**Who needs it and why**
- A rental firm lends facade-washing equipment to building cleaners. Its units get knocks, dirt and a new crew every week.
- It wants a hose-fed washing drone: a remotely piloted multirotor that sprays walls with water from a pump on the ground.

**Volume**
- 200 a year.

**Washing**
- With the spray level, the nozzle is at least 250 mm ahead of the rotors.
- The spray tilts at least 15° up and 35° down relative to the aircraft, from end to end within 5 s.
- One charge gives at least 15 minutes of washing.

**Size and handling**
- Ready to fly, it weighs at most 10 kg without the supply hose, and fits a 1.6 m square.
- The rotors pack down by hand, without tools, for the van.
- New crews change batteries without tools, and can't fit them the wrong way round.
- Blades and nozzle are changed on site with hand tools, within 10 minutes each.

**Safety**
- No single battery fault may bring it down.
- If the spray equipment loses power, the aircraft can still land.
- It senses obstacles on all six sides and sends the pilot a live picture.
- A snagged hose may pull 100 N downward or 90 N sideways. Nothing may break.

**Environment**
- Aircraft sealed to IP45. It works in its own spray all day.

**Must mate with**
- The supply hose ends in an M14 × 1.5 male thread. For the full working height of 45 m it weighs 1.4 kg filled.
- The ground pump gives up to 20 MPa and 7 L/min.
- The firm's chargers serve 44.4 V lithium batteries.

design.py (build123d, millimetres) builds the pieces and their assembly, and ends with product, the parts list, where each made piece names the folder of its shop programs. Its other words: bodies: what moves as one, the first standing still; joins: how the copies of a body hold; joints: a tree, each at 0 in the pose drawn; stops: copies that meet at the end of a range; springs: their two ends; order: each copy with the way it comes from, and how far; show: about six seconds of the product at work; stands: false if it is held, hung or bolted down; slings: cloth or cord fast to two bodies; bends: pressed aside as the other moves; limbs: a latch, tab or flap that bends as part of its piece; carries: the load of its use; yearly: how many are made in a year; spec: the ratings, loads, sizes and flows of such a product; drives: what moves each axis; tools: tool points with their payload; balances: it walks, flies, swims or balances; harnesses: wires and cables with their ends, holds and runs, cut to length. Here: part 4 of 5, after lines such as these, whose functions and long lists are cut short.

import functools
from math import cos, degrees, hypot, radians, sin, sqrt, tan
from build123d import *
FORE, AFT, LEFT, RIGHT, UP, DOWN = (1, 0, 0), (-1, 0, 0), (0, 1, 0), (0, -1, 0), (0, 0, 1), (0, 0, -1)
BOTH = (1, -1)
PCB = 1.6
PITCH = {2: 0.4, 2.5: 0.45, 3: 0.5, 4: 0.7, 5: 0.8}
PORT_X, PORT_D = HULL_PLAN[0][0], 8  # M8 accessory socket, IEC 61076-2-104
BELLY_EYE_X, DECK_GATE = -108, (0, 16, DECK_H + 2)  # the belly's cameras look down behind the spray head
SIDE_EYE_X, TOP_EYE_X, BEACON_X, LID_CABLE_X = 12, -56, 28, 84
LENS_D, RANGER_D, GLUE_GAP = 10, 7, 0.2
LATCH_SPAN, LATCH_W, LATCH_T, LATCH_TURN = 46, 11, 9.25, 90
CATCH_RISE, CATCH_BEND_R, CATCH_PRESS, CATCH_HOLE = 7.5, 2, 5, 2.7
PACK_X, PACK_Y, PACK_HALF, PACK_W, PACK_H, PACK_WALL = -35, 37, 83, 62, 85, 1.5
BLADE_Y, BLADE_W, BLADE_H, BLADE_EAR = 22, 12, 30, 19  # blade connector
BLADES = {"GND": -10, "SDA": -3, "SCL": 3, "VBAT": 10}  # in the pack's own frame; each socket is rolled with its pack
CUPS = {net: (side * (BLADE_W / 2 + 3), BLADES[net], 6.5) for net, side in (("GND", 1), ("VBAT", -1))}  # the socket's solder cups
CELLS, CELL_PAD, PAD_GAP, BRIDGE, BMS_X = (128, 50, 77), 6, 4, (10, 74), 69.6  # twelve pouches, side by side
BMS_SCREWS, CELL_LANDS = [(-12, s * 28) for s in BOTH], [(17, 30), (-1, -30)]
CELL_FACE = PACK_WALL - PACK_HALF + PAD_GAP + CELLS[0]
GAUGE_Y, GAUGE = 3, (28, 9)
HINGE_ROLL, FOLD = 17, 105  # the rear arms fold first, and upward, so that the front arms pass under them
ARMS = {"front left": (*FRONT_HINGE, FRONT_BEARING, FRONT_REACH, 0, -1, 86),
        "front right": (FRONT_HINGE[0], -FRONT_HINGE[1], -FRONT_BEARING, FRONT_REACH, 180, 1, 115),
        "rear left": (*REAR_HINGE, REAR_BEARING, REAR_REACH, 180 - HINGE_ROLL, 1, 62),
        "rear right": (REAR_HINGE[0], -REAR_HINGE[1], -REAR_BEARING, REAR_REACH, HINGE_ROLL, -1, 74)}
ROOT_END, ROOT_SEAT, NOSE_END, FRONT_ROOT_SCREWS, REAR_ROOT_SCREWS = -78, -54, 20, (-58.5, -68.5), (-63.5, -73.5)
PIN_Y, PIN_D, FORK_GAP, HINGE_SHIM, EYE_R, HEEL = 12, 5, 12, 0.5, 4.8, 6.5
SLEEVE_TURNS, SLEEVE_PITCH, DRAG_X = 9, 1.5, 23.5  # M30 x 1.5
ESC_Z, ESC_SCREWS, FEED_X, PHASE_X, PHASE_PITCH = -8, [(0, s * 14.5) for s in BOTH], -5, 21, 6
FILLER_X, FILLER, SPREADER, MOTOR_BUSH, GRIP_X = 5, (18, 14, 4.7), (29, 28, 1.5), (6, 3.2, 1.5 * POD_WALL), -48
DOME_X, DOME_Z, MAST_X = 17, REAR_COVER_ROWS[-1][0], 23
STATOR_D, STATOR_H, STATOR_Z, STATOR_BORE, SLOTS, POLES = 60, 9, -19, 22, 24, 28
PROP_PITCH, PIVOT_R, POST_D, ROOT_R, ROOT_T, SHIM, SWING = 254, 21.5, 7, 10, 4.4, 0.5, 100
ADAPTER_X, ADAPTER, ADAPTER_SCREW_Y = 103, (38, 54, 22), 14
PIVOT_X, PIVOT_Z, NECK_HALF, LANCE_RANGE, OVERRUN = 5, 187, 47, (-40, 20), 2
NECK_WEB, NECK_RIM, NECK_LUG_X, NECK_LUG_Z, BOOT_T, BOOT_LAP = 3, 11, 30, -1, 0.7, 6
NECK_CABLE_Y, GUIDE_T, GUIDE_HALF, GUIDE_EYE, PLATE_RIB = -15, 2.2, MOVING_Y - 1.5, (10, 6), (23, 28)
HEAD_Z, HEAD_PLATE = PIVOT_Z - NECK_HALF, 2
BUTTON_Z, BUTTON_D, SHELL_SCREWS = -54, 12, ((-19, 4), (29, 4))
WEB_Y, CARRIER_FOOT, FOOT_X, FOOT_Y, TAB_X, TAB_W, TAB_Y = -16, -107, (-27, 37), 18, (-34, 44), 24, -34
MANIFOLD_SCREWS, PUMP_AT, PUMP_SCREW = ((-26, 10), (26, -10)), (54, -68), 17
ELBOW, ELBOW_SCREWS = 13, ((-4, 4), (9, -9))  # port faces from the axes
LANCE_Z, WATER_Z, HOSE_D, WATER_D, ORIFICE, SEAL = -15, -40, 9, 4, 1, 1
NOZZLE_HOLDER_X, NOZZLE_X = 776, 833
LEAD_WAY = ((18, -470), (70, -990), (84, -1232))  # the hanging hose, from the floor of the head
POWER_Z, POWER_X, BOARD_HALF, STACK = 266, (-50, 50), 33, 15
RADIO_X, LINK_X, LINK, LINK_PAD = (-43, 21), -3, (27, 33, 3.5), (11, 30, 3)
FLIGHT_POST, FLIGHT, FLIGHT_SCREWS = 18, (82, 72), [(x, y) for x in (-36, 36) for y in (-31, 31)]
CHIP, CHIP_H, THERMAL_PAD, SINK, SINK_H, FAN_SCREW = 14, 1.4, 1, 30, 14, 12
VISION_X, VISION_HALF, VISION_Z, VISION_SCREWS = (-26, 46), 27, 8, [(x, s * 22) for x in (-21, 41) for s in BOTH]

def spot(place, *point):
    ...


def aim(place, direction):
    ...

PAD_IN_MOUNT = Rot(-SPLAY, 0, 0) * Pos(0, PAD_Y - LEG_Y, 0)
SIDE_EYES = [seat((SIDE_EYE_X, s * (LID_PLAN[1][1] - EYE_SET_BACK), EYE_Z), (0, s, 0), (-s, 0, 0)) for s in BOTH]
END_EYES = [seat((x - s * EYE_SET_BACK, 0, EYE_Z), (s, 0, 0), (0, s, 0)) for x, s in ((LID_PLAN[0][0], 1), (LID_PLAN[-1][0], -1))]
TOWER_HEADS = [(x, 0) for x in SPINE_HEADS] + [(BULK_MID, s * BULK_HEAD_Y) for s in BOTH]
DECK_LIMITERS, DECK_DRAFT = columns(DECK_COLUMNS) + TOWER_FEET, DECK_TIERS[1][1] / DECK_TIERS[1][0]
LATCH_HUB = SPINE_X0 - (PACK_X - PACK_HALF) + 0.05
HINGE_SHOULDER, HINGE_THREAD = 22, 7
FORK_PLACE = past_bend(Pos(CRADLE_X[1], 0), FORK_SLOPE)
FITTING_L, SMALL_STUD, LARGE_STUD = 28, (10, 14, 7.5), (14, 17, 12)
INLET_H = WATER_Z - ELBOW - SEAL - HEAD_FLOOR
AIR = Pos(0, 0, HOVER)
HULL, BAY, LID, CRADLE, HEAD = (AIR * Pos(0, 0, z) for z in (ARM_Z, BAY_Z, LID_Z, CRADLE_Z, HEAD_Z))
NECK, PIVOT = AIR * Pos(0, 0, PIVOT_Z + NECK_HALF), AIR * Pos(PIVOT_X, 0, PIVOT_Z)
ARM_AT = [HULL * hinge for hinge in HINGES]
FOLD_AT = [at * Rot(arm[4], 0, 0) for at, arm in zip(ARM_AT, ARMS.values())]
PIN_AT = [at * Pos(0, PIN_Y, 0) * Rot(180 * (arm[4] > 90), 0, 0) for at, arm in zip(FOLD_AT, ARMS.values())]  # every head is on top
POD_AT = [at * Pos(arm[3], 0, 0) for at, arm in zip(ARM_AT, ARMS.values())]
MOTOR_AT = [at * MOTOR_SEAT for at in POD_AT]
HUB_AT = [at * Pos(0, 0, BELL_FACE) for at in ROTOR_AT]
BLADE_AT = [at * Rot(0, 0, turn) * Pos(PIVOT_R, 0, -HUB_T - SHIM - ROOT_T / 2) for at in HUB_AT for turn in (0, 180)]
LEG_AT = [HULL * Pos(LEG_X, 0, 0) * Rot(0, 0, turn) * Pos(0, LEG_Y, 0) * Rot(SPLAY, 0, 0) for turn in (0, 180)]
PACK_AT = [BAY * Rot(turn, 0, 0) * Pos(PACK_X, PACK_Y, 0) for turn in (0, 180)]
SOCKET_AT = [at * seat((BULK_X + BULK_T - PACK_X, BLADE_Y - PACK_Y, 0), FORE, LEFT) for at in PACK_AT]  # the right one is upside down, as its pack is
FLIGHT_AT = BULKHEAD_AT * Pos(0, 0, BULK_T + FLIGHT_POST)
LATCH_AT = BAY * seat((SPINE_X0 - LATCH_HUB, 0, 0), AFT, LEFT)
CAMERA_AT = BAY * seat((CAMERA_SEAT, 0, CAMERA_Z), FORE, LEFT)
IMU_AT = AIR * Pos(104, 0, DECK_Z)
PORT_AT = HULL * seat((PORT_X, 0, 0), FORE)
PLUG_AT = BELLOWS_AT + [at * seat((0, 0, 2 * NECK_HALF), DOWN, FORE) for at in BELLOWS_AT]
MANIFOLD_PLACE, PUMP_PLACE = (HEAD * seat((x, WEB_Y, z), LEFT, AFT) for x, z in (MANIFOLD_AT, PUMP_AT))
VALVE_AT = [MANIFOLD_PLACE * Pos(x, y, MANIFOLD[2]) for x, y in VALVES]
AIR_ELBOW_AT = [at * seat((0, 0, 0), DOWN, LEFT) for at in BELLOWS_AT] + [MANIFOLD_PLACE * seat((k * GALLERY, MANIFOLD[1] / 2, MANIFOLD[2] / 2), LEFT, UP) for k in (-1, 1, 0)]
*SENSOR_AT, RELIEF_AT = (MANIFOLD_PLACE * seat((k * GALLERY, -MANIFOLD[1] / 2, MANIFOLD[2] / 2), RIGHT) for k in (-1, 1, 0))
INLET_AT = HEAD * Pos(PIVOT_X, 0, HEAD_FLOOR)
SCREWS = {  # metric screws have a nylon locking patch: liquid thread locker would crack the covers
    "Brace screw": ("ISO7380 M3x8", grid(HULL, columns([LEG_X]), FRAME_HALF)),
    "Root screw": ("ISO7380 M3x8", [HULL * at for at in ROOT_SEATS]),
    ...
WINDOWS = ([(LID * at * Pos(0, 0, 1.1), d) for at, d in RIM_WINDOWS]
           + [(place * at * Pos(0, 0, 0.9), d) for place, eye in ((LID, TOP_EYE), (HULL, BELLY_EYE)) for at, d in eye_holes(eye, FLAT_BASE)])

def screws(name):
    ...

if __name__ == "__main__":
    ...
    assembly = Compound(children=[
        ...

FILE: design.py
        *screws("Head board screw"),  # Head board screw
        *screws("Shell screw"),  # Shell screw
        *screws("Pinch screw"),  # Pinch screw
    ])

# ---------------------------------------------------------------- wiring

USB, ARM_BUS, POLES_OF_PACK, PAYLOAD = "+5V_{0} {0}_DM {0}_DP GND".format, "CANH CANL ARM", "GND VBAT", "+24V GND AUXH AUXL"
POWER_LINK = "+5V +5V +5V +5V GND GND GND GND CANH CANL ARM VSENSE AUXH AUXL"
RADIO_LINK = "+5V_RADIO +5V_RADIO GND GND TX1 RX1 TX2 RX2 TX4 RX4 PILOT_DM PILOT_DP"
VISION_LINK = "+5V_LID +5V_LID +5V_LID GND GND GND TX3 RX3 BELLY_DM BELLY_DP"
EDGE, ARM_PLUG_Y, PACK_PLUG_Y = 3.3, 7.4, 23.3  # a side-entry socket's middle lies EDGE inside its board
SOCKETS = {  # kind, (x, y, angle) on the board, nets by pin
    "speed": {"J1": ("wire pair", (FEED_X, 0, 90), POLES_OF_PACK), "J2": ("GH side", (-10.5, 11.5, -90), ARM_BUS), "J3": ("three wires", (PHASE_X, 0, 90), "U V W")},
    "power": {**{f"J{n}": ("XT30", (s * (POWER_X[1] - 6), k * ARM_PLUG_Y, -90 * s), f"GND VBAT{n}") for n, (s, k) in enumerate([(s, k) for s in BOTH for k in BOTH], 1)},
              "J5": ("GH", (31.5, 9, 90), ARM_BUS), "J6": ("GH", (31.5, -9, 90), ARM_BUS),
              "J7": ("GH side", (POWER_X[0] + EDGE, 20, -90), ARM_BUS), "J8": ("GH side", (POWER_X[0] + EDGE, -20, -90), ARM_BUS),
              **{f"J{n}": ("XT60", (POWER_X[1] - 9, k * PACK_PLUG_Y, -90), POLES_OF_PACK) for n, k in enumerate(BOTH, 9)},
              "J11": ("GH", (24.3, -16, 90), POWER_LINK), "J12": ("Nano-Fit", (28, 0), PAYLOAD)},
    "radio": {"J1": ("GH side", (RADIO_X[1] - EDGE, 0, 90), RADIO_LINK),
              **{f"J{n}": ("U.FL", (x, k * 19, angle), f"RF{n - 1} GND") for n, (x, angle, k) in enumerate([(*end, k) for end in ((17, 0), (-39, 180)) for k in BOTH], 2)}},
    "flight": {"J1": ("GH", (-13, -23), POWER_LINK), "J2": ("GH", (9, -23), RADIO_LINK), "J3": ("GH", (-8, 25), VISION_LINK), "J4": ("GH", (25, -20), USB("BELLY")),
               "J5": ("GH", (24, 22), USB("PILOT")), "J6": ("GH", (-30, -12), "+5V_IMU GND IMU_SCK IMU_MISO IMU_MOSI IMU_CS"), "J7": ("GH", (-25, 12), "+5V_FAN FAN"),
               **{f"J{7 + n}": ("GH", (s * 35.5, 4, 90), f"SDA{n} - SCL{n}") for n, s in enumerate(BOTH, 1)}},
    "vision": {"J1": ("GH side", (VISION_X[1] - EDGE, -7, 90), VISION_LINK), "J2": ("GH side", (24, VISION_HALF - EDGE, 180), USB("LEFT")), "J3": ("GH side", (24, EDGE - VISION_HALF, 0), USB("RIGHT")),
               "J4": ("GH side", (VISION_X[1] - EDGE, 11, 90), USB("FRONT")), "J5": ("GH side", (VISION_X[0] + EDGE, 9, -90), USB("REAR")), "J6": ("GH side", (VISION_X[0] + EDGE, -9, -90), USB("TOP"))},
    "pack": {"J2": ("heavy wire", CELL_LANDS[0], "+CELLS"), "J3": ("heavy wire", CELL_LANDS[1], "CELLS"), "J4": ("GH", (-20, 0, 90), " ".join(f"TAP{n}" for n in range(13)) + " NTC CELLS"),
             "J5": ("GH", (-21.5, 28, 90), "+3V3 KEY LED1 LED2 LED3 LED4")},
    "head": {"J1": ("GH", (PIVOT_X, 16), PAYLOAD), "J2": ("GH", (-18, 16), " ".join(f"+24V VALVE{n}" for n in range(1, 5))), "J3": ("GH", (-12, -18), "+3V3 P1 GND +3V3 P2 GND"),
             "J4": ("GH", (26, -14), "+24V PUMP"), "J5": ("GH", (-33, 0, 90), "KEY GND - +24V LAMP")},
}

FINE, THIN, ARM_WIRE, PACK_WIRE, CELL_WIRE = "AWG28 PTFE", "AWG22 silicone", "AWG16 silicone", "AWG12 silicone", "AWG10 PTFE"
ARM_AMPS, PACK_AMPS = 12, 28  # a motor's rated current; hovering on one pack


def plug(copy, ref, **more):
    return {"board": copy, "ref": ref, **more}


def lead(copy, place, at, out, row=None, by="lead", **more):
    return {"on": copy, "by": by, "at": spot(place, *at), "out": aim(place, out), **more} | ({"row": aim(place, row)} if row else {})


def hold(place, at, along, **more):
    return {"at": spot(place, *at), "along": aim(place, along), **more}


def via(place, *points):
    return [spot(place, *point) for point in points]


def cores(nets, a, b, wire, amps):
    """Pin-to-pin wires; the amps are those of each supply wire."""
    def core(n, net):
        colour = "red" if net[0] == "+" or net == "VBAT" else "black" if net in ("GND", "CELLS", *"UVW") else ("white", "yellow", "green", "blue")[n % 4]
        return [net, f"{a}.{n}", f"{b}.{n}", f"{wire} {colour}", amps if colour in ("red", "black") else 0.02]
    return [core(n, net) for n, net in enumerate(nets.split(), 1) if net != "-"]


def loom(name, after, socket, other, way, wire=FINE, amps=0.2, holds=None, **run):
    """A harness with two ends, from a board's socket."""
    nets = SOCKETS[socket["board"].split()[0].lower()][socket["ref"]][2]
    return {"name": name, "after": after, "ends": {"a": socket, "b": other}, "holds": holds or {}, "runs": [{"via": ["a", *way, "b"], **run}], "wires": cores(nets, "a", "b", wire, amps)}


def ready_made(name, after, kind, d, a, b, way, **more):
    return {"name": name, "after": after, "ends": {"a": a, "b": b}, "runs": [["a", *way, "b"]], "cables": [{"kind": kind, "d": d, "from": "a", "to": "b", **more}]}


def arm_loom(k, arm):
    """Power pair, bus and antenna lead; the slack for folding lies in root and tube."""
    n, front, side, pod, controller = k + 1, k < 2, BOTH[k % 2], POD_AT[k], f"Speed controller-{k + 1}"
    ends = {"feed": plug("Power board-1", f"J{n}", after="Power board-1"), "bus": plug("Power board-1", f"J{n + 4}", after="Power board-1"),
            "radio": plug("Radio board-1", f"J{n + 1}", after="Radio board-1", exit=(0, -side, 0)), "power": plug(controller, "J1"), "control": plug(controller, "J2"),
            "aerial": lead(f"Link antenna-{n}", pod, (MAST_X, 0, 34), DOWN) if front else lead(f"Position antenna-{n - 2}", pod, (DOME_X, 0, DOME_Z), DOWN)}
    feed, bus, radio, inboard, trunk, aerial = (20.5, 60, 80, 26, 358, 80) if front else (14.5, 29, 50, 20, 330, 85)
    return {"name": f"{arm} arm", "after": f"@{arm} drive", "ends": ends,
            "holds": {"hull": hold(HULL, (82 if front else -76, side * ARM_PLUG_Y, -3), FORE), "root": hold(ARM_AT[k], (ROOT_END + 2, 0, 0), FORE, by=f"Root grommet-{n}"),
                      "grip": hold(pod, (GRIP_X, 0, 0), FORE, by=f"Arm grommet-{n}"), "pod": hold(pod, (-36, 0, 0), FORE)},
            "runs": [["feed", feed, "hull"], ["bus", bus, "hull"], ["radio", radio, "hull"], ["hull", inboard, "root"], {"via": ["root", trunk, spot(ARM_AT[k], NOSE_END, 0, 0), "grip"], "cover": "braid"},
                     ["grip", 12, "pod"], ["pod", 38, "power"], ["pod", 25, "control"], ["pod", aerial, spot(pod, 5, 0, 10), "aerial"]],
            "wires": [["GND", "feed.1", "power.1", f"{ARM_WIRE} black", ARM_AMPS], [f"VBAT{n}>VBAT", "feed.2", "power.2", f"{ARM_WIRE} red", ARM_AMPS]] + cores(ARM_BUS, "bus", "control", FINE, 0),
            "cables": [{"kind": "micro coax", "d": 1.13, "from": "radio", "to": "aerial"}]}


def pack_looms(n, name, s, socket):
    """Each wire is soldered to the tag of its own blade."""
    down, ways = (0, -s, 0), {"GND": 27, "VBAT": 19.5}
    cups = {net: lead(f"Pack socket-{n}", socket, (x, y - 3 * s, z), down, by="solder", after=f"Pack socket-{n}") for net, (x, y, z) in CUPS.items()}
    tags = lead(f"Pack socket-{n}", socket, (BLADE_W / 2, 0, 11), FORE, by="solder", pins={net: spot(socket, BLADE_W / 2, BLADES[net], 11) for net in ("SDA", "SCL")})
    return [{"name": f"{name} pack feed", "after": "Power board-1", "ends": {"board": plug("Power board-1", f"J{8 + n}")} | cups,
             "runs": [["board", FEED_LENGTHS[name][net], *via(AIR, (76, s * y, 285), (64, s * y, 303)), net] for net, y in ways.items()],
             "wires": [[net, f"board.{p}", f"{net}.1", f"{PACK_WIRE} {colour}", PACK_AMPS] for p, (net, colour) in enumerate(zip(POLES_OF_PACK.split(), ("black", "red")), 1)]},
            {"name": f"{name} pack data", "after": "@flight unit", "ends": {"board": plug("Flight board-1", f"J{7 + n}"), "tags": tags | {"after": f"Pack socket-{n}"}},
             "runs": [["board", 48, *via(BAY, (86, s * 41, 4), (73, s * 44, 2)), "tags"]],
             "wires": [[f"{net}{n}", f"board.{p}", f"tags.{net}", f"{FINE} {colour}", 0.02] for p, net, colour in ((1, "SDA", "yellow"), (3, "SCL", "blue"))]}]


FEED_LENGTHS = {"left": {"GND": 76, "VBAT": 97}, "right": {"GND": 97, "VBAT": 74}}


def air_port(n):
    return lead(f"Air elbow-{n}", AIR_ELBOW_AT[n - 1], (10, 0, 8), FORE, by="fitting")


# Rails
#   VBAT  44.4 V (50.4 V full), 28 A hovering with the hose, 70 A peak: two packs, each fused (40 A) and switched in its plus on its pack board, joined on the power board
#   VBAT1-4  one 15 A fuse for each arm, on the power board
#   +24V  4 A, fused: power board, accessory port, outside loop, adapter (limited to 1.5 A), neck loom, head board
#   +5V   3.2 A, fused at 4 A: power board, power link, flight board; from there through a resettable fuse each to radio board, vision board, every camera, inertial unit and fan
#   +12V and +3V3 are made on the boards that use them
# Loads and inputs
#   Each motor (12 A; its controller's shunt limits it to 18 A): three phase leads; arm loom to power board J1-J4 (XT30) and J5-J8 (CAN, ARM)
#   Air pump (0.42 A): head board J4. Four valves (0.04 A each): J2. Pressure sensors: J3. Lit button: J5
#   Fan: flight board J7. Inertial unit: J6. Belly and pilot cameras: J4, J5. Pack data: J8, J9. Lid cameras: vision board J2-J6. Antennas: radio board J2-J5
# Buses: CAN reaches only the motors; the accessory port has a bus of its own (AUX), whose transceivers bear 60 V; a 24 V TVS array clamps it at J1 of the flight and head boards
# Pictures: the pilot camera sends 6 Mbit/s of H.264 straight to the link module's USB host; each stereo module works out its own range map, and sends 1.2 Mbit/s
# Stopping: the radio stop drops the ARM line of all four controllers; each pack's key (pack board J5) opens that pack's switch. There are no brakes or encoders.
# Without power or commands both bellows vent: the lance hangs limp, and 2 N from the ground lift it level on landing.
harnesses = [arm_loom(k, arm) for k, arm in enumerate(ARMS)]
harnesses += [loom(f"{arm} phases", f"Speed controller-{n}", plug(f"Speed controller-{n}", "J3", out=DOWN),
                   lead(f"Winding-{n}", at, (PHASE_X + 1, 0, STATOR_Z + STATOR_H + 2.5), UP, LEFT), [17], ARM_WIRE, ARM_AMPS, cover="sleeve") for n, (arm, at) in enumerate(zip(ARMS, MOTOR_AT), 1)]
for n, (name, s, socket, pack) in enumerate(zip(("left", "right"), BOTH, SOCKET_AT, PACK_AT), 1):
    pack_board, cells, shut = f"Pack board-{n}", f"Cell stack-{n}", f"@{name} pack board"
    harnesses += [
        *pack_looms(n, name, s, socket),
        loom(f"{name} cells plus", shut, plug(pack_board, "J2"), lead(cells, pack, (CELL_FACE + 2, 2, 30), RIGHT, by="weld"), [27], CELL_WIRE, PACK_AMPS),
        loom(f"{name} cells minus", shut, plug(pack_board, "J3"), lead(cells, pack, (CELL_FACE + 2, -20, -30), LEFT, by="weld"), [30], CELL_WIRE, PACK_AMPS),
        loom(f"{name} cell taps", shut, plug(pack_board, "J4"), lead(cells, pack, (CELL_FACE, -12, 0), FORE, UP), [37], amps=0.02),
        loom(f"{name} gauge", shut, plug(pack_board, "J5"), lead(f"Gauge-{n}", pack, (4 - PACK_HALF, GAUGE_Y + 8, 0), LEFT, UP), [70, *via(pack, (55, 23, 16), (50, 26.6, 1)), "tape", 120, spot(pack, -70, 26.6, 0)],
             "AWG30 PTFE", 0.02, {"tape": hold(pack, (16, CELLS[1] / 2 + 1.2, 0), FORE, by="tape", on=cells)})]
harnesses += [
    loom("power link", "Power board-1", plug("Power board-1", "J11"), plug("Flight board-1", "J1", after="@flight unit"), [95, *via(AIR, (40, -14, 284), (74, -12, 288), (87, -10, 306))], amps=1),
    loom("radio link", "Radio board-1", plug("Radio board-1", "J1"), plug("Flight board-1", "J2", after="@flight unit"), [95, *via(AIR, (72, 7, 288), (87, 9, 306))], amps=0.5),
    loom("belly camera", "Stereo head-2", plug("Flight board-1", "J4", after="@flight unit"), lead("Stereo head-2", AIR, (BELLY_EYE_X + 6, 12, 255), FORE, LEFT),
         [105, *via(AIR, (87, 22, 304), (82, 16, 280), (68, 15, 260)), "front", 116, "rear", 32], cover="twisted",
         holds={end: hold(AIR, (x, 14, 250), FORE, by="tape", on="Belly cover-1") for end, x in (("front", 42), ("rear", -72))}),

    loom("accessory port", "Power board-1", plug("Power board-1", "J12"), lead("Port socket-1", PORT_AT, (0, 0, -9), DOWN), [100, *via(AIR, (40, 0, 289), (90, 0, 282))], THIN, 4),
    loom("inertial unit", "Inertial unit-1", plug("Flight board-1", "J6"), lead("Inertial unit-1", IMU_AT, (-2, -11, 5), RIGHT, FORE, "JST GH 6"), [45], amps=0.1),
    loom("fan", "Fan-1", plug("Flight board-1", "J7"), lead("Fan-1", FLIGHT_AT, (-SINK / 2, 4, PCB + SINK_H + 3), AFT, LEFT), [22], amps=0.12, cover="twisted"),
    loom("pilot camera", "@nose", plug("Flight board-1", "J5", keyed="label"), lead("Pilot camera-1", CAMERA_AT, (0, -9.5, -3), RIGHT, FORE), [80, spot(BAY, 100, 22, -8)], cover="twisted"),
    loom("vision link", "Vision board-1", plug("Flight board-1", "J3"), plug("Vision board-1", "J1"), [70, *via(LID, (87, -8, -4), (74, -7, 11))], amps=0.6),
    *[loom(f"{name} cameras", "Vision board-1", plug("Vision board-1", ref, keyed="label"), lead(copy, LID * eye, (x, 0, -10), DOWN, FORE, "JST GH 4"), [length], cover="twisted")
      for name, ref, copy, eye, x, length in (("left", "J2", "Side stereo bar-1", SIDE_EYES[0], 18, 37), ("right", "J3", "Side stereo bar-2", SIDE_EYES[1], -18, 37),
                                              ("front", "J4", "End stereo bar-1", END_EYES[0], 0, 70), ("rear", "J5", "End stereo bar-2", END_EYES[1], 0, 75))],
    loom("top cameras", "Vision board-1", plug("Vision board-1", "J6", keyed="label"), lead("Stereo head-1", LID, (TOP_EYE_X + 6, -12, 20), FORE, LEFT), [25], cover="twisted"),
    ready_made("outside loop", "Port plug-1", "4x0.34 cable", 4.5, lead("Port socket-1", PORT_AT, (0, 0, 33), UP, by="M8 4", drawn="Port plug-1"),
               lead("Payload adapter-1", CRADLE, (ADAPTER_X + ADAPTER[0] / 2, 0, -16), FORE), [125, *via(AIR, (190, 0, 252), (160, 0, 227))], amps=1.5),
    loom("neck", "@neck", plug("Head board-1", "J1", fitted_in_place=True), lead("Payload adapter-1", CRADLE, (ADAPTER_X - ADAPTER[0] / 2, NECK_CABLE_Y, -5), AFT, LEFT, "JST GH 4", after="@module"),
         [52, spot(HEAD, PIVOT_X, -37, -28), "head", 103, spot(PIVOT, 0, NECK_CABLE_Y, 0), "neck", 85, spot(CRADLE, 16, NECK_CABLE_Y, -1)], amps=0.6, cover="braid",
         holds={"head": hold(HEAD, (PIVOT_X, NECK_CABLE_Y, -HEAD_PLATE / 2), UP, by="Head grommet-1"), "neck": hold(NECK, (PIVOT_X, NECK_CABLE_Y, NECK_WEB / 2), UP, by="Neck grommet-1")}),
    loom("air pump", "Head board-1", plug("Head board-1", "J4"), lead("Air pump-1", PUMP_PLACE, (0, -13.8, 11), RIGHT, FORE), [80, *via(HEAD, (42, -35, -90), (50, -16, -99))], amps=0.42, cover="twisted"),
    loom("button", "@module", plug("Head board-1", "J5"), lead("Lit button-1", HEAD, (-85, -5, BUTTON_Z), RIGHT, UP), [120, *via(HEAD, (-40, -44, -84), (-70, -34, -76))], amps=0.02, cover="twisted"),
    {"name": "air valves", "after": "Head board-1", "holds": {"fork": hold(HEAD, (-12, 17, -34), (1, -1, 1))},
     "ends": {"board": plug("Head board-1", "J2")} | {f"v{n}": lead(f"{'Air' if n % 2 else 'Vent'} valve-{(n + 1) // 2}", at, (0, 0, 22), UP, FORE) for n, at in enumerate(VALVE_AT, 1)},
     "runs": [["board", 90, *via(HEAD, (-12, -37, -22), (-6, -17, -18)), "fork"], *[["fork", length, f"v{n}"] for n, length in enumerate((40, 38, 65, 70), 1)]],
     "wires": [[net, f"board.{2 * n - 2 + p}", f"v{n}.{p}", f"{FINE} {colour}", 0.04] for n in range(1, 5) for p, net, colour in ((1, "+24V", "red"), (2, f"VALVE{n}", "blue"))]},
    {"name": "pressure sensors", "after": "Head board-1", "holds": {"fork": hold(HEAD, (-12, WEB_Y + 3, -93), LEFT)},
     "ends": {"board": plug("Head board-1", "J3")} | {f"s{n}": lead(f"Pressure sensor-{n}", at, (0, 0, 9), UP, FORE) for n, at in enumerate(SENSOR_AT, 1)},
     "runs": [["board", 45, spot(HEAD, -12, -40, -85), "fork"], *[["fork", length, f"s{n}"] for n, length in enumerate((25, 60), 1)]],
     "wires": [[net, f"board.{3 * n - 3 + p}", f"s{n}.{p}", f"{FINE} {colour}", 0.01] for n in (1, 2) for p, net, colour in ((1, "+3V3", "red"), (2, f"P{n}", "white"), (3, "GND", "black"))]},
    ready_made("pump hose", "Air pump-1", "PU hose 3x2", 3, lead("Air pump-1", PUMP_PLACE, (20, 0, 47), FORE, by="fitting"), air_port(5), [119, spot(HEAD, -30, 33, -38)]),
    ready_made("front bellows hose", "@carrier", "PU hose 3x2", 3, air_port(3), air_port(1), [118, spot(HEAD, 8, 34, -18)]),
    ready_made("rear bellows hose", "@carrier", "PU hose 3x2", 3, air_port(4), air_port(2), [70, spot(HEAD, -48, 29, -20)]),
]


# ---------------------------------------------------------------- the product

BLACK, GREY, DARK, ORANGE, CARBON = "#1d1e21 anodised aluminium", "#77787c plastic", "#26272b plastic", "#f4582a plastic", "#202124 plastic"
AL, AL7075, AL5052, SS, NYLON, BLEND = "aluminium 6061-T6", "aluminium 7075-T6", "aluminium 5052-H32", "stainless steel 316", "PA6-GF30", "PC-ABS"
MADE = {
    (AL, BLACK): ["Centre frame", "Spine", "Bulkhead", "Latch", "Heat sink", "Lock sleeve", "Leg collar", "Cradle spacer", "Neck plate", "Head plate", "Lance holder", "Lance ferrule",
                  "Lance clamp", "Tip clamp", "Hub plate", "Bell", "Leg brace", "Tower plate"],
    (AL, "#4c4d52 anodised aluminium"): ["Leg mount", "Motor base"],
    (AL, "aluminium"): ["Fixed cheek", "Moving cheek", "Manifold", "Heat spreader", "Carrier stay"],
    (AL7075, BLACK): ["Arm root", "Knuckle", "Hub"],
    (AL5052, BLACK): ["Cradle", "Carrier"],
    (SS, "stainless steel"): ["Pivot pin", "Inlet elbow", "Nozzle holder"],
    ("stainless spring steel 301", "blackened steel"): ["Latch catch"],
    ("stainless steel 420", "stainless steel"): ["Motor shaft", "Nozzle"],
    (BLEND, GREY): ["Nose cover", "Lid tray", "Top cover", "Radome"],
    (BLEND, "#505156 plastic"): ["Belly cover", "Deck cover"],
    (BLEND, "#3b3c41 plastic"): ["Front pod cover", "Rear pod cover"],
    (BLEND, "#1f242b plastic"): ["Head shell"],
    ("PC-ABS V0", "#66656f plastic"): ["Front case", "Rear case", "Board bridge"],
    (NYLON, "#3b3c41 plastic"): ["Pod"],
    (NYLON, DARK): ["CCW blade", "CW blade", "Tee half"],
    ("rubber EPDM", "black rubber"): ["Skid cap", "Tail cover", "Hose gaiter"],  # 80 Shore A, the gaiter 40
    ("TPU", "black rubber"): ["Bellows"],  # polyether grade, 90 Shore A
    ("acetal (POM)", ORANGE): ["Nozzle guard", "Coupling sleeve"],
    ("acetal (POM)", DARK): ["Bellows plug"],
    ("PA12", DARK): ["Bellows guide"],
    ("acrylic", "clear"): ["Beacon lens"],
    ("foam", "dark grey foam"): ["Cell pad", "Socket gasket", "Pod gasket", "Lance seal"],  # closed-cell
    ("fabric", "black fabric"): ["Boot"],
    ("FR4", "green plastic"): ["Speed controller", "Power board", "Radio board", "Flight board", "Vision board", "Pack board", "Head board"],
}


def thread(male, d, start, end, pitch=None):
    return {"male": male, "d": d, "pitch": pitch or PITCH[d], "from": start, "to": end}


def axial(male, d, z0, z1, pitch=None):
    return thread(male, d, (0, 0, z0), (0, 0, z1), pitch)


def unit(name, finish, material, grams, *threads):
    return {"bought": name, "finish": finish, "material": material, "grams": grams} | ({"threads": threads} if threads else {})


MOTOR_KIT, STEEL = "frameless outrunner motor 6009, 24 slots 28 poles, 125 rpm/V, 48 V 700 W", "stainless steel"
LEAD_SET = "aramid-braided pressure hose DN4, 25 MPa, 1.3 m, crimped swivel studs M10 x 1 and M14 x 1.5"
LINER_X, LEAD_END = (PIVOT_X + ELBOW + SEAL, NOZZLE_HOLDER_X - SEAL), (LEAD_WAY[-1][0], 0, LEAD_WAY[-1][1] - FITTING_L)
BEAD = "polyurethane gasket compound, dispensed and cured in place"
BOUGHT = {
    **{f"{name} seal": unit(f"{BEAD}, {grams} g", "black rubber", "rubber", grams) for name, grams in (("Hull", 3), ("Nose", 1.2), ("Lid", 1.1), ("Head", 1.3))},
    "Vent membrane": unit("self-adhesive vent membrane on polyester fleece 19 x 70, IP67", "black fabric", "PET", 0.3),
    "Lens seal": unit("foam sealing washer 14 x 19 x 6", "dark grey foam", "foam", 0.1),
    "Limiter": unit("compression limiter 4.5 x 3.2 x 2", "brass", "brass", 0.13),
    "Motor bush": unit("spacer 6 x 3.2 x 3", "aluminium", "aluminium", 0.16),
    "Link module": unit("broadband video and data link module, 2.4 GHz 2 x 2 MIMO, 25 Mbit/s, USB host and UART, 5 V 3 W", "nickel", "FR4", 7),
    "Link pad": unit("thermal gap pad 11 x 30 x 3", "blue rubber", "silicone", 2.5),
    "Latch pin": {"bought": "ISO2338 2x6", "finish": STEEL},
    "Side stereo bar": unit("stereo camera module, 124 mm base, with depth processor and infrared ranger, USB, 5 V 1 W", DARK, "PC", 18),
    "End stereo bar": unit("stereo camera module, 54 mm base, with depth processor and infrared ranger, USB, 5 V 1 W", DARK, "PC", 11),
    "Stereo head": unit("stereo camera module, 42 mm base, with depth processor and infrared ranger, USB, 5 V 1 W", DARK, "PC", 9),
    "Camera window": unit("tinted glass disc 10 x 1.1", "#08090c plastic", "glass", 0.2),
    "Ranger window": unit("infrared filter glass disc 7 x 1.1", "#08090c plastic", "glass", 0.1),
    "Pilot camera": unit("camera module 19 x 19, 1080p, H.264 over USB, 5 V 1 W", "black plastic", "PC", 9),
    "Radio pillar": unit("hexagon standoff M3 x 15, male-female", "aluminium", "aluminium", 0.8, axial(True, 3, 0, -6), axial(False, 3, STACK, STACK - 7)),
    "Flight pillar": unit("hexagon standoff M3 x 18, male-female", "aluminium", "aluminium", 1, axial(True, 3, 0, -6), axial(False, 3, FLIGHT_POST, FLIGHT_POST - 7)),
    "Processor": unit("microcontroller STM32H743VIT6, LQFP-100", "black plastic", "epoxy", 0.7),
    "Thermal pad": unit("thermal gap pad 14 x 14 x 1", "blue rubber", "silicone", 0.5),
    "Fan": unit("fan 30 x 30 x 7, 5 V 0.6 W, IP55", "black plastic", "PBT-GF30", 6),
    "Gel damper": unit("self-adhesive gel damper 7 x 3", "blue rubber", "rubber", 0.1),
    "Inertial unit": unit("cased dual inertial sensor, compass and barometer, 5 V 0.5 W", "aluminium", "aluminium", 14),
    "Pack socket": unit("blade battery connector, 4 poles, guide pins, panel side, 60 V 40 A", "black plastic", "PBT-GF30 V0", 12),
    "Pack plug": unit("blade battery receptacle, 4 poles, flanged, board side, 60 V 40 A", "black plastic", "PBT-GF30 V0", 10),
    "Port socket": unit("M8 panel socket, 4 poles, 4 A, with its nut", "nickel", "brass", 5, axial(True, PORT_D, 2, 9, 1)),
    "Port plug": unit("M8 cable plug, 4 poles, 4 A", "black plastic", "TPU", 7, axial(False, PORT_D, 2.5, 9, 1)),
    "Wave washer": {"bought": "DIN137 M5"},
    "Latch screw": unit("shoulder screw 5 x 12, M4, A2", "blackened steel", STEEL, 4, axial(True, 4, -LATCH_HUB, -LATCH_HUB - 8)),
    "Cell stack": unit("lithium polymer cell stack 12S, 44.4 V 5.9 Ah 263 Wh, with thermistor", "aluminium", "lithium cell", 1200),
    "Gauge": unit("membrane key with four-LED charge gauge", "black plastic", "PC", 1.5),
    "Side pad": unit("self-adhesive foam strip 120 x 31 x 6", "dark grey foam", "foam", 1.6),
    "Edge pad": unit("self-adhesive foam strip 120 x 24 x 3", "dark grey foam", "foam", 0.9),
    "Drag ring": {"bought": "ORING 28x1.5"},
    "Gap filler": unit("soft thermal gap filler 18 x 14 x 5, 6 W/mK", "blue rubber", "silicone", 3.7),
    "Arm grommet": unit("slit sealing insert 24 x 5.8 x 4", "black rubber", "rubber EPDM", 2),
    "Root grommet": unit("flanged slit sealing insert 17.6 x 5.8 x 8, for a 16 mm bore", "black rubber", "rubber EPDM", 2.1),
    "Lead bush": unit("silicone cable bush 6.6 x 8.4 x 4", "black rubber", "silicone", 0.1),
    "Hinge pin": unit("shoulder screw 5 x 22, M4, A2", STEEL, STEEL, 5.4, axial(True, 4, -HINGE_SHOULDER, -HINGE_SHOULDER - HINGE_THREAD)),
    "Hinge nut": {"bought": "ISO10511 M4", "finish": STEEL},
    "Hinge washer": unit("friction washer 5.1 x 9.5 x 0.5", DARK, "phenolic laminate", 0.04),
    "Tube dowel": {"bought": "ISO2338 2x4", "finish": STEEL},
    "Stop pin": {"bought": "ISO2338 6x14", "finish": STEEL},
    "Front arm tube": unit("roll-wrapped carbon tube 25 x 23 x 267, drilled and notched", CARBON, "carbon fibre", 31),
    "Rear arm tube": unit("roll-wrapped carbon tube 25 x 23 x 238, drilled and notched", CARBON, "carbon fibre", 28),
    "Strut": unit("roll-wrapped carbon tube 22 x 20 x 283", CARBON, "carbon fibre", 29),
    "Skid": unit("roll-wrapped carbon tube 18 x 16 x 334", CARBON, "carbon fibre", 28),
    "Rear lance tube": unit("roll-wrapped carbon tube 18 x 16 x 250", CARBON, "carbon fibre", 20),
    "Front lance tube": unit("roll-wrapped carbon tube 16 x 14 x 468", CARBON, "carbon fibre", 34),
    "Lance plug": unit("push-in sealing plug 15 x 10, for a 14 mm bore", "black rubber", "rubber EPDM", 1.5),
    "Link antenna": unit("dipole antenna 2.4 / 5.8 GHz with coax lead", "black plastic", "ABS", 3),
    "Position antenna": unit("multi-band helix positioning antenna with coax lead", DARK, "ABS", 22, *[thread(False, 2.5, (0, s * 11, 0), (0, s * 11, 5)) for s in BOTH]),
    "Stator": unit(MOTOR_KIT, "steel", "electrical steel M270-35A", 82),
    "Winding": unit(MOTOR_KIT, "copper", "copper", 45),
    "Magnet ring": unit(MOTOR_KIT, "#1d1e21 paint", "steel", 60),
    "Bearing outer ring": unit("BEARING 688 2RS", STEEL, STEEL, 2.8),
    "Bearing inner ring": unit("BEARING 688 2RS", STEEL, STEEL, 1.2),
    "Retainer": unit("washer 4.3 x 12 x 1, A2", STEEL, STEEL, 0.8),
    "Bearing spring": unit("curved preload spring washer 8.1 x 10.6 x 0.2, 1.2 free, 10 N", STEEL, STEEL, 0.06) | {"flexible": True},
    "Blade spring": unit("curved spring washer 7.2 x 15 x 0.3, 1.3 free, 50 N", STEEL, STEEL, 0.3) | {"flexible": True},
    "Blade washer": unit("PTFE shim washer 7 x 17 x 0.5", "white plastic", "PTFE", 0.2),
    "Damper ball": unit("rubber gimbal damper, push-in, for an 8 mm hole", "black rubber", "rubber", 2),
    "Payload adapter": unit("payload interface adapter, 24 V, output limited to 1.5 A, CAN", BLACK, "aluminium", 55, *[thread(False, 3, (0, s * ADAPTER_SCREW_Y, 0), (0, s * ADAPTER_SCREW_Y, -7)) for s in BOTH]),
    "Neck grommet": unit("gripping grommet for an 8 mm hole in 3 mm plate", "black rubber", "rubber EPDM", 0.4),
    "Head grommet": unit("gripping grommet for an 8 mm hole in 2 mm plate", "black rubber", "rubber EPDM", 0.4),
    "Pivot bush": unit("flanged polymer plain bearing 6 x 8 x 7", "#c9b45a plastic", "acetal (POM)", 0.3),
    "Pivot clip": {"bought": "DIN6799 5"},
    "Stop ring": unit("rubber buffer sleeve 5.5 x 10 x 6", "black rubber", "rubber EPDM", 0.3),
    "Ear clamp": unit("stepless ear clamp 42.5", STEEL, STEEL, 4.8),
    "Plug insert": {"bought": "INSERT M5x6"},
    "Blanking screw": unit("blanking plug M5 with seal", "nickel", "brass", 2, axial(True, 5, 0, -4)),
    "Lit button": unit("lit push button 12 mm, IP67, 24 V 2 A", "white plastic", "PC", 5, axial(True, BUTTON_D, 0, -9, 0.75)),
    "Button nut": unit("panel nut M12 x 0.75", "nickel", "brass", 1, axial(False, BUTTON_D, 0, 2.5, 0.75)),
    "Clinch nut": {"bought": "CLINCH M3"},
    "Standoff": {"bought": "STANDOFF M3x8"},
    "Air valve": unit("2/2 solenoid valve, 10 mm, manifold mount with gasket, normally shut, 24 V 1 W", "#30507c plastic", "PBT-GF30", 11),
    "Vent valve": unit("2/2 solenoid valve, 10 mm, manifold mount with gasket, normally open, 24 V 1 W", "#30507c plastic", "PBT-GF30", 11),
    "Relief valve": unit("relief valve M5, opens at 160 kPa", "nickel", "brass", 3, axial(True, 5, 0, -4)),
    "Hose coupling": unit("quick coupling DN6, 25 MPa, socket with pull-back release and nipple, M14 x 1.5 at both ends", STEEL, STEEL, 105, axial(False, 14, 0, -13, 1.5), axial(False, 14, -86, -74, 1.5)),
    "Air elbow": unit("swivel elbow fitting M5 for 3 mm hose", "nickel", "brass", 3, axial(True, 5, 0, -4)),
    "Pressure sensor": unit("pressure sensor M5, 0 to 200 kPa, 3.3 V", STEEL, STEEL, 4, axial(True, 5, 0, -4)),
    "Air pump": unit("diaphragm air pump with motor, 24 V 10 W, 250 kPa, 5 L/min", "steel", "steel", 95, *[thread(False, 3, (s * PUMP_SCREW, 0, 0), (s * PUMP_SCREW, 0, 6)) for s in BOTH]),
    "Small seal ring": unit("seal ring DIN 7603 A 10 x 13.5", "copper", "copper", 0.6),
    "Large seal ring": unit("seal ring DIN 7603 A 14 x 18", "copper", "copper", 0.9),
    "Lance hose": unit("aramid-braided pressure hose DN4, 25 MPa, 0.76 m, crimped swivel studs M10 x 1", "black rubber", "TPU", 70,
                       *[thread(True, 10, (x, 0, 0), (x - s * 7.5, 0, 0), 1) for x, s in zip(LINER_X, BOTH)]),
    "Frame grommet": unit("open grommet for a 12 mm hole in 2 mm plate", "black rubber", "rubber EPDM", 0.6),
    "Boot tie": unit("cable tie 3.6 x 450, UV black", "black plastic", "PA6", 1.7),
    "Lead hose end": unit(LEAD_SET, "#3a3633 rubber", "TPU", 22, axial(True, 10, INLET_H, INLET_H + SMALL_STUD[2], 1)),
    "Lead hose": unit(LEAD_SET, "#3a3633 rubber", "TPU", 75, thread(True, 14, LEAD_END, (*LEAD_END[:2], LEAD_END[2] - LARGE_STUD[2]), 1.5)),
    "Hose tie": unit("cable tie 4.8 x 120, UV black", "black plastic", "PA6", 0.6),
}
PIECES = {name: {"folder": name.lower().replace(" ", "_"), "material": material, "finish": finish} for (material, finish), names in MADE.items() for name in names}
PIECES |= {f"{colour} lens": {"folder": "lamp_lens", "material": "acrylic", "finish": f"{tint} plastic"} for colour, tint in (("Red", "#e8485a"), ("Green", "#9fd8c0"))}
PIECES |= BOUGHT | {name: {"bought": size, "finish": STEEL} for name, (size, _) in SCREWS.items()}
for name, threads in {"Knuckle": [thread(True, 30, (30, 0, 0), (50, 0, 0), SLEEVE_PITCH)], "Lock sleeve": [thread(False, 30, (29, 0, 0), (42, 0, 0), SLEEVE_PITCH)],
                      "Nozzle": [axial(True, 10, -7.5, -2, 1)],
                      "Inlet elbow": [axial(False, 10, -ELBOW, 7.5 - ELBOW, 1), thread(False, 10, (ELBOW, 0, 0), (ELBOW - 7.5, 0, 0), 1)],
                      "Nozzle holder": [axial(False, 10, 0, 7.5, 1), axial(False, 10, 48.5, 56, 1)]}.items():
    PIECES[name]["threads"] = threads
PIECES["Latch catch"]["flexible"] = True


def named(piece, *numbers):
    return [f"{piece}-{n}" for n in numbers]


def share(piece, count, k=0):
    """The copies of a piece that belong to the k-th of several like groups."""
    return named(piece, *range(k * count + 1, (k + 1) * count + 1))


def put(copies, way=None, travel=40):
    return {"put": [copies] if isinstance(copies, str) else copies} | ({"from": way, "travel": travel} if way else {})


def dispense(bead):
    return put(bead) | {"in_place": "poured"}


def drive_in(piece, *numbers):
    """Steps that drive these screws (all of that name, if none is given), one step for each direction."""
    ways = {}
    for n in numbers or range(1, len(SCREWS[piece][1]) + 1):
        ways.setdefault(tuple(round(v, 5) + 0.0 for v in aim(SCREWS[piece][1][n - 1], UP)), []).append(f"{piece}-{n}")
    return [put(copies, way, float(SCREWS[piece][0].split("x")[-1]) + 25) for way, copies in ways.items()]


def batch(piece, count, k):
    return drive_in(piece, *range(k * count + 1, (k + 1) * count + 1))


def group(name, *steps):
    return {"group": name, "steps": [s for step in steps for s in (step if isinstance(step, list) else [step])]}


def hinge(name, on, moves, place, axis=UP, **more):
    return {"name": name, "type": "hinge", "on": on, "moves": moves, "at": spot(place, 0, 0, 0), "axis": aim(place, axis), **more}


bodies, joints, joins, stops, drives, order, propellers = {"airframe": []}, [], [], [], [], [put("Centre frame-1")], []


def glaze(first, last, cover):
    """Bonds the windows first to last into a cover."""
    steps = []
    for k in range(first, last):
        at, d = WINDOWS[k]
        name = f"{'Camera' if d == LENS_D else 'Ranger'} window-{sum(size == d for _, size in WINDOWS[:k + 1])}"
        joins.append([name, cover, "glue"])
        steps.append(put(name, aim(at, UP), 15))
    return steps


# Arms, motors and propellers
def stowed(arm, pointing):
    """An arm made ready to fold: its sleeve undone, and both blades swung to point that many degrees from the arm, on the side it folds to."""
    _, _, bearing, _, roll, _, phase = ARMS[arm]
    return {f"{arm} sleeve": 360 * SLEEVE_TURNS, f"{arm} blade 1": 90, f"{arm} blade 2": -90, f"{arm} rotor": (bearing + pointing * (1 if roll < 90 else -1) - 90 - phase) % 360}


for k, (arm, (*_, hand, _)) in enumerate(ARMS.items()):
    n, front = k + 1, k < 2
    out, up, down = aim(ARM_AT[k], FORE), aim(MOTOR_AT[k], UP), aim(MOTOR_AT[k], DOWN)
    root, pin, knuckle, sleeve, pod, base, stator, winding, ring, bell, shaft, hub = (f"{piece}-{n}" for piece in (
        "Arm root", "Hinge pin", "Knuckle", "Lock sleeve", "Pod", "Motor base", "Stator", "Winding", "Magnet ring", "Bell", "Motor shaft", "Hub"))
    arm_tube, cover, lens, antenna = (f"{piece}-{k % 2 + 1}" for piece in (
        ("Front arm tube", "Front pod cover", "Red lens", "Link antenna") if front else ("Rear arm tube", "Rear pod cover", "Green lens", "Position antenna")))
    drag, filler, bush, grommet, root_grommet = (f"{piece}-{n}" for piece in ("Drag ring", "Gap filler", "Lead bush", "Arm grommet", "Root grommet"))
    nut, dowel, spreader, preload = (f"{piece}-{n}" for piece in ("Hinge nut", "Tube dowel", "Heat spreader", "Bearing spring"))
    shims, gaskets, bushes, springs = share("Hinge washer", 2, k), share("Pod gasket", 2, k), share("Motor bush", 4, k), share("Blade spring", 2, k)
    dome = [] if front else [f"Radome-{k - 1}", *share("Antenna screw", 2, k - 2)]
    outer, inner = share("Bearing outer ring", 2, k), share("Bearing inner ring", 2, k)
    blades, washers = share("CCW blade" if hand > 0 else "CW blade", 2, k // 2), share("Blade washer", 4, k)
    bodies[f"{arm} arm"] = [knuckle, drag, arm_tube, pod, cover, lens, antenna, *dome, f"Speed controller-{n}", filler, bush, grommet, base, stator, winding, *outer,
                            dowel, spreader, *gaskets, *bushes, *share("Pod screw", 4, k), *share("Controller screw", 2, k), *share("Motor screw", 4, k)]
    bodies[f"{arm} sleeve"] = [sleeve]
    bodies[f"{arm} rotor"] = [bell, ring, shaft, *inner, preload, f"Retainer-{n}", f"Retainer screw-{n}", hub, f"Hub plate-{n}", *washers, *springs, *share("Hub screw", 2, k), *share("Blade screw", 2, k)]
    behind = arm.replace("front", "rear")
    stow = stowed(behind, 15) | {f"{behind} fold": FOLD} | stowed(arm, 198) if front else stowed(arm, 220)
    joints += [hinge(f"{arm} fold", "airframe", f"{arm} arm", FOLD_AT[k] * Pos(0, PIN_Y, 0), range=[0, FOLD], after=stow, holds_by=[sleeve, root]),
               hinge(f"{arm} sleeve", f"{arm} arm", f"{arm} sleeve", FOLD_AT[k], FORE, range=[0, 360 * (SLEEVE_TURNS + 5)], comes_out=True, holds_by=[drag, sleeve]) | {"type": "screw", "pitch": SLEEVE_PITCH},
               hinge(f"{arm} rotor", f"{arm} arm", f"{arm} rotor", HUB_AT[k])]
    stops.append({"joint": f"{arm} fold", "at": FOLD, "between": [knuckle, root]})
    for b, copy in enumerate(blades):
        bodies[f"{arm} blade {b + 1}"] = [copy]
        joints.append(hinge(f"{arm} blade {b + 1}", f"{arm} rotor", f"{arm} blade {b + 1}", BLADE_AT[2 * k + b], range=[-SWING, SWING], holds_by=[washers[2 * b + 1], copy]))
        stops += [{"joint": f"{arm} blade {b + 1}", "at": s * SWING, "between": [copy, hub]} for s in BOTH]
    drives.append({"joint": f"{arm} rotor", "by": [stator, ring], "rated": 0.9, "peak": 1.35, "speed": 4600 * 6})  # 12 A and 18 A at 0.076 N m/A; washing asks 0.8
    joins += [[dowel, knuckle, "press"], *[[gasket, pod, "glue"] for gasket in gaskets], [bush, base, "press"], [grommet, arm_tube, "press"], [root_grommet, root, "press"],
              [arm_tube, knuckle, "glue"], [pod, arm_tube, "clamp"], [cover, arm_tube, "clamp"], [lens, pod, "glue"], [stator, base, "glue"], [ring, bell, "glue"], [shaft, bell, "press"],
              [antenna, cover, "glue"] if front else [dome[0], antenna, "glue"], *[[copy, base, "press"] for copy in outer]]
    order += [group(f"{arm} bell", put(bell), put(shaft, up), put(ring, up)),
              group(f"{arm} drive", put(base), put(bush, up), put([outer[0], inner[0]], up), put([outer[1], inner[1]], down), put([stator, winding], down), put(f"@{arm} bell", down, 50),
                    put(preload, up), put(f"Retainer-{n}", up), drive_in("Retainer screw", n), put(pod, up), put(bushes, up), put(spreader, up), batch("Motor screw", 4, k),
                    put(gaskets, UP), put(filler, UP), put(f"Speed controller-{n}", UP), batch("Controller screw", 2, k)),
              group(f"{arm} cover", put(cover), *([put(antenna, DOWN, 110)] if front else [put(antenna, UP), batch("Antenna screw", 2, k - 2), put(dome[0], UP, 50)])),
              group(f"{arm} arm", put(knuckle), put(dowel, aim(FOLD_AT[k], LEFT)), put(drag, out), put(sleeve, out, 60), put(arm_tube, out, 50), put(grommet, out), put(root, aim(ARM_AT[k], AFT)),
                    put(shims, aim(FOLD_AT[k], LEFT)), put(pin, aim(PIN_AT[k], UP)), put(nut, aim(PIN_AT[k], DOWN)), put(root_grommet, aim(ARM_AT[k], AFT)),
                    put(f"@{arm} drive", DOWN), put(lens, UP), put(f"@{arm} cover", UP), batch("Pod screw", 4, k)),
              put(f"@{arm} arm", out, 60), *batch("Root screw", 2, k)]
    propellers += [group(f"{arm} propeller", put(hub), put(washers[::2], down), put(blades, down), put(washers[1::2], down), put(springs, down),
                         put(f"Hub plate-{n}", down), batch("Blade screw", 2, k)),
                   put(f"@{arm} propeller", down), *batch("Hub screw", 2, k)]

# Hull, bay, nose and lid
TRAY_LIMITERS = share("Limiter", len(DECK_LIMITERS + TOWER_HEADS))[len(DECK_LIMITERS):]
order += [put("Frame grommet-1", AFT, 15), group("belly", put("Belly cover-1"), glaze(20, 24, "Belly cover-1"), put("Stereo head-2", UP), drive_in("Belly sensor screw")),
          put("@belly", DOWN, 60), *drive_in("Belly screw"), put("Port socket-1", UP), put("Power board-1", UP), put(share("Radio pillar", 4), UP),
          put("Radio board-1", UP), put("Link module-1", UP), *drive_in("Radio board screw"), put("Link pad-1", UP), put("Leg brace-1", UP), *drive_in("Brace screw"), dispense("Hull seal-1"),
          group("deck skin", put("Deck cover-1"), put(share("Limiter", len(DECK_LIMITERS)), UP), put("Tail cover-1", AFT)),
          group("deck", put("Spine-1"), put("Latch pin-1", AFT), put("Latch catch-1", AFT), drive_in("Catch screw"), put("Bulkhead-1", FORE), drive_in("Bulkhead screw"), put(share("Socket gasket", 2), AFT),
                put("@deck skin", DOWN), put("Tower plate-1", DOWN), drive_in("Tower screw")),
          put("@deck", UP), *drive_in("Deck screw"), put(share("Pack socket", 2), FORE, 90), *drive_in("Socket screw"), put(share("Flight pillar", 4), FORE, 90),
          group("flight unit", put("Flight board-1"), put("Processor-1", FORE), put("Thermal pad-1", FORE), put("Heat sink-1", FORE), drive_in("Sink screw"), put("Fan-1", FORE), drive_in("Fan screw")),
          put("@flight unit", FORE, 80), *drive_in("Flight board screw"), put(share("Gel damper", 4), UP, 100), put("Inertial unit-1", FORE, 60),
          group("tray", put("Lid tray-1"), put(TRAY_LIMITERS, UP), dispense("Lid seal-1")),
          put("@tray", UP), *drive_in("Tray screw"), put([*share("Side stereo bar", 2), *share("End stereo bar", 2), "Stereo head-1", "Vision board-1"], UP),
          *drive_in("Sensor screw"), *drive_in("Vision board screw"),
          group("nose", put("Nose cover-1"), put(share("Vent membrane", 2), AFT, 90), dispense("Nose seal-1"), put("Lens seal-1", AFT, 90), put("Pilot camera-1", AFT, 90), drive_in("Camera screw")),
          put("@nose", FORE, 100), *drive_in("Nose screw"),
          group("top", put("Top cover-1"), glaze(0, 20, "Top cover-1"), put("Beacon lens-1", UP)), put("@top", UP), *drive_in("Lid screw")]
joins += [["Frame grommet-1", "Centre frame-1", "snap"], ["Beacon lens-1", "Top cover-1", "glue"], ["Processor-1", "Flight board-1", "solder"], ["Thermal pad-1", "Processor-1", "glue"],
          ["Link module-1", "Radio board-1", "solder"], ["Link pad-1", "Link module-1", "glue"], ["Latch pin-1", "Spine-1", "press"], ["Tail cover-1", "Deck cover-1", "glue"],
          ["Hull seal-1", "Belly cover-1", "glue"], ["Lid seal-1", "Lid tray-1", "glue"], *[[copy, "Nose cover-1", "glue"] for copy in ("Nose seal-1", "Lens seal-1", *share("Vent membrane", 2))],
          *[[copy, "Bulkhead-1", "glue"] for copy in share("Socket gasket", 2)],
          *[[damper, other, "glue"] for damper in share("Gel damper", 4) for other in ("Deck cover-1", "Inertial unit-1")]]

# Legs
for k, at in enumerate(LEG_AT):
    mount, collar, strut, skid = (f"{piece}-{k + 1}" for piece in ("Leg mount", "Leg collar", "Strut", "Skid"))
    tees, caps = share("Tee half", 2, k), share("Skid cap", 2, k)
    joins += [[collar, mount, "clamp"], [mount, strut, "clamp"], *[[tee, held, "clamp"] for tee in tees for held in (strut, skid)], *[[cap, skid, "press"] for cap in caps]]
    order += [put(mount, aim(at * PAD_IN_MOUNT, LEFT)), *batch("Mount screw", 4, k), put(collar, aim(at, DOWN)),
              group(f"leg {k + 1}", put(tees[1]), put([strut, skid], aim(at, LEFT)), put(tees[0], aim(at, LEFT)), batch("Tee screw", 2, k),
                    put(caps[0], aim(at, FORE)), put(caps[1], aim(at, AFT))),
              put(f"@leg {k + 1}", aim(at, DOWN), 60), *drive_in("Collar screw", k + 1)]

# Spray module
SIDES = [(0, s, 0) for s in BOTH]
order += [group("cradle", put("Cradle-1"), put("Payload adapter-1", DOWN), drive_in("Adapter screw"), put(share("Damper ball", 2), aim(FORK_PLACE, DOWN))),
          put(share("Cradle spacer", 4), DOWN), put("@cradle", DOWN), *drive_in("Cradle screw"),
          group("manifold", put("Manifold-1"), put(share("Air valve", 2) + share("Vent valve", 2), LEFT), drive_in("Valve screw"), put(named("Air elbow", 3, 4, 5), UP), put([*share("Pressure sensor", 2), "Relief valve-1"], DOWN)),
          group("carrier", put("Carrier-1"), put(named("Clinch nut", 1, 2), DOWN, 120), put(named("Clinch nut", 3, 4), UP, 120), put(share("Standoff", 4), LEFT),
                put("Carrier stay-1", RIGHT), drive_in("Stay screw", 2),
                put("Inlet elbow-1", LEFT), put("@manifold", LEFT), put("Air pump-1", LEFT), drive_in("Web screw"), put("Head board-1", RIGHT), drive_in("Head board screw")),
          *[group(f"plug {n}", put(f"Bellows plug-{n}"), put(f"Plug insert-{n}", aim(at, DOWN))) for n, at in enumerate(PLUG_AT, 1)],
          group("bellows", put("Bellows guide-1"), put(share("Bellows", 2), UP, 60), [put(f"@plug {n}", DOWN) for n in (1, 2)], put(share("Ear clamp", 2), DOWN),
                [put(f"@plug {n}", UP) for n in (3, 4)], put(share("Ear clamp", 2, 1), UP)),
          *[group(f"cheek {n}", put(f"Moving cheek-{n}"), put(f"Pivot bush-{n}", side)) for n, side in enumerate(SIDES, 1)],
          group("neck", put("Neck plate-1"), put("Neck grommet-1", UP), put(share("Fixed cheek", 2), DOWN), batch("Neck screw", 4, 0)),
          group("module", put("Head plate-1"), dispense("Head seal-1"), put("Head grommet-1", UP), put("Lance holder-1", DOWN), drive_in("Holder screw"), put("@cheek 1", UP), put("@cheek 2", UP), batch("Head screw", 4, 0),
                put("@bellows", UP, 90), batch("Head screw", 4, 1), put(named("Air elbow", 1, 2), DOWN), put("@carrier", DOWN, 60), drive_in("Carrier screw"), drive_in("Stay screw", 1),
                *[put(f"Stop ring-{n}", side) for n, side in enumerate(SIDES, 1)], put("@neck", UP, 70),
                *[put([f"Pivot pin-{n}", f"Stop pin-{n}"], side) for n, side in enumerate(SIDES, 1)], put(share("Pivot clip", 2), AFT, 120), batch("Neck screw", 4, 1), put(share("Blanking screw", 2), UP),
                put("Boot-1") | {"in_place": "wound"},  # a closed sleeve, stretched over the neck plate
                put("Boot tie-1") | {"in_place": "tied"},
                put("Lance seal-1", FORE), put("Small seal ring-2", FORE), put("Lance hose-1", FORE, 12), put("Lance ferrule-1", FORE, 60), batch("Pinch screw", 2, 0), put("Rear lance tube-1", FORE, 70),
                put("Lance clamp-1", FORE, 25), put("Front lance tube-1", FORE, 70), batch("Pinch screw", 2, 1), put("Lance plug-1", FORE), put("Small seal ring-3", FORE), put("Tip clamp-1", FORE),
                put("Nozzle holder-1", FORE), drive_in("Pinch screw", 5), put("Small seal ring-4", FORE), put("Nozzle-1", FORE), put("Nozzle guard-1", FORE), put("Hose tie-1") | {"in_place": "tied"}),
          put("@module", DOWN, 60), *drive_in("Module screw"), put("Port plug-1", FORE),
          put("Small seal ring-1", DOWN, 10), group("lead hose", put(["Lead hose end-1", "Lead hose-1"]), put("Hose gaiter-1", DOWN)),  # drawn over the hose's small hexagon, then pushed back up onto the crimp
          put("@lead hose", DOWN, 80),
          group("shell", put("Head shell-1"), put("Lit button-1", AFT), put("Button nut-1", FORE)),
          put("@shell") | {"path": [(x1 - x0, 0, z1 - z0) for (x0, z0), (x1, z1) in zip(((0, 0), *LEAD_WAY), LEAD_WAY)] + [(0, 0, -160)]},  # up the lead hose
          *drive_in("Shell screw")]
joins += [*[[copy, "Carrier-1", "press"] for copy in share("Clinch nut", 4) + share("Standoff", 4)], *[[copy, "Cradle-1", "snap"] for copy in share("Damper ball", 2)],
          ["Neck grommet-1", "Neck plate-1", "snap"], ["Head grommet-1", "Head plate-1", "snap"], ["Hose gaiter-1", "Carrier-1", "snap"], ["Hose gaiter-1", "Lead hose end-1", "press"],
          ["Head seal-1", "Head plate-1", "glue"], ["Lance seal-1", "Lance holder-1", "glue"], *[[f"Plug insert-{n}", f"Bellows plug-{n}", "press"] for n in range(1, 5)],
          ["Boot tie-1", "Boot-1", "tie"], ["Boot-1", "Head plate-1", "glue"],  # with its tie cut, the boot rolls down and opens the neck
          *[join for n in (1, 2) for join in ([f"Pivot bush-{n}", f"Moving cheek-{n}", "press"], [f"Stop pin-{n}", f"Fixed cheek-{n}", "press"], [f"Stop ring-{n}", f"Stop pin-{n}", "press"],
                                              [f"Pivot clip-{n}", f"Pivot pin-{n}", "snap"], [f"Ear clamp-{n + 2}", f"Bellows-{n}", "crimp"])],
          ["Lance holder-1", "Lance ferrule-1", "clamp"], ["Rear lance tube-1", "Lance ferrule-1", "glue"], ["Lance clamp-1", "Rear lance tube-1", "clamp"], ["Lance clamp-1", "Front lance tube-1", "clamp"],
          ["Tip clamp-1", "Front lance tube-1", "clamp"], ["Tip clamp-1", "Nozzle holder-1", "clamp"], ["Nozzle guard-1", "Nozzle-1", "snap"], ["Hose tie-1", "Front lance tube-1", "tie"],
          ["Lance plug-1", "Front lance tube-1", "press"], ["Coupling sleeve-1", "Hose coupling-1", "snap"]]
bodies["head"] = [copy for piece, count in {
    "Head plate": 1, "Head grommet": 1, "Head shell": 1, "Lit button": 1, "Button nut": 1, "Carrier": 1, "Clinch nut": 4, "Standoff": 4, "Head board": 1, "Manifold": 1, "Air valve": 2, "Air elbow": 5,
    "Vent valve": 2, "Relief valve": 1, "Head seal": 1, "Lance seal": 1, "Carrier stay": 1, "Stay screw": 2,
    "Pressure sensor": 2, "Air pump": 1, "Inlet elbow": 1, "Hose gaiter": 1, "Small seal ring": 4, "Lance hose": 1, "Lead hose end": 1,
    "Lance holder": 1, "Lance ferrule": 1, "Rear lance tube": 1, "Front lance tube": 1, "Lance plug": 1, "Lance clamp": 1, "Tip clamp": 1, "Hose tie": 1, "Nozzle holder": 1, "Nozzle": 1, "Nozzle guard": 1,
    "Moving cheek": 2, "Pivot bush": 2, "Bellows plug": 2, "Plug insert": 2, "Ear clamp": 2, "Head screw": 8, "Carrier screw": 2, "Holder screw": 4, "Web screw": 6, "Valve screw": 8, "Head board screw": 4,
    "Shell screw": 2, "Pinch screw": 5}.items() for copy in share(piece, count)]
bodies["bellows guide"] = ["Bellows guide-1"]
joints += [hinge("bellows guide", "airframe", "bellows guide", PIVOT, RIGHT, range=[end / 2 for end in LANCE_RANGE], holds_by="load"),
           hinge("lance pitch", "airframe", "head", PIVOT, RIGHT, range=LANCE_RANGE, after={"bellows guide": sum(LANCE_RANGE) / 4})]
# 120 kPa on a bellows' 1680 mm2, at a lever of 37 mm, gives 7.4 N m, and the controller's limit of 150 kPa 9.3 N m.
# The ratings are what is left at +20 degrees, where the bellows spring back with 1.5 N m and the loads are highest: 4.2 N m, or 5.3 with the hose trailing.
drives.append({"joint": "lance pitch", "by": ["Bellows-2", "Bellows plug-2"], "rated": 5.9, "peak": 7.8, "speed": 20})
# The lead hose is one piece and bends every way along its length
bodies["lead hose"] = ["Lead hose-1", "Large seal ring-1", "Hose coupling-1", "Coupling sleeve-1"]
joints.append(hinge("lead hose", "head", "lead hose", INLET_AT, LEFT, range=LANCE_RANGE, flexes="Lead hose-1", holds_by="load"))
order += propellers

# Batteries and their latch
for k, side in enumerate(("left", "right")):
    front_case, rear_case, cells, bridge, pack_board, blades, gauge = (f"{piece}-{k + 1}" for piece in ("Front case", "Rear case", "Cell stack", "Board bridge", "Pack board", "Pack plug", "Gauge"))
    pads, strips = share("Cell pad", 2, k), share("Side pad", 4, k) + share("Edge pad", 2, k)
    bodies[f"{side} battery"] = [front_case, rear_case, cells, bridge, pack_board, blades, gauge, *pads, *strips, *share("Pack board screw", 2, k), *share("Pack plug screw", 2, k)]
    joints.append({"name": f"{side} battery", "type": "slide", "on": "airframe", "moves": f"{side} battery", "at": spot(PACK_AT[k], 0, 0, 0), "axis": AFT, "range": [0, 2 * PACK_HALF + 10],
                   "comes_out": True, "after": {"latch catch": CATCH_PRESS, "battery latch": LATCH_TURN}})
    joins += [[front_case, rear_case, "glue"], [bridge, cells, "glue"], [blades, pack_board, "solder"], [gauge, rear_case, "glue"],
              *[[pad, rear_case, "glue"] for pad in pads], *[[strip, cells, "glue"] for strip in strips]]
    order += [group(f"{side} pack board", put(pack_board), put(blades, FORE)),
              group(f"{side} cells", put(cells), put(strips[:2], aim(PACK_AT[k], LEFT)), put(strips[2:4], aim(PACK_AT[k], RIGHT)), put(strips[4], aim(PACK_AT[k], UP)), put(strips[5], aim(PACK_AT[k], DOWN))),
              group(f"{side} battery", put(rear_case), put(gauge, AFT), put(pads, FORE, 100), put(f"@{side} cells", FORE, 100), put(bridge, FORE), put(f"@{side} pack board", FORE), batch("Pack board screw", 2, k),
                    put(front_case, FORE, 100), batch("Pack plug screw", 2, k)),
              put(f"@{side} battery", AFT, 190)]
bodies["latch"] = ["Latch-1"]
joints.append(hinge("battery latch", "airframe", "latch", LATCH_AT, range=[0, LATCH_TURN], after={"latch catch": CATCH_PRESS}, holds_by=["Latch catch-1", "Latch-1"]))
stops += [{"joint": "battery latch", "at": end, "between": ["Latch-1", "Latch pin-1"]} for end in (0, LATCH_TURN)]
order += [put("Latch-1", AFT), put("Wave washer-1", AFT), put("Latch screw-1", AFT), put("Large seal ring-1", DOWN),
          group("coupling", put("Hose coupling-1"), put("Coupling sleeve-1", UP, 100)), put("@coupling", DOWN)]


def spray(pitch, second):
    return {"move": {"lance pitch": pitch, "bellows guide": pitch / 2, "lead hose": pitch} | {f"{arm} rotor": spec[5] * 720 * second for arm, spec in ARMS.items()}, "seconds": 1.5, "steady": True}
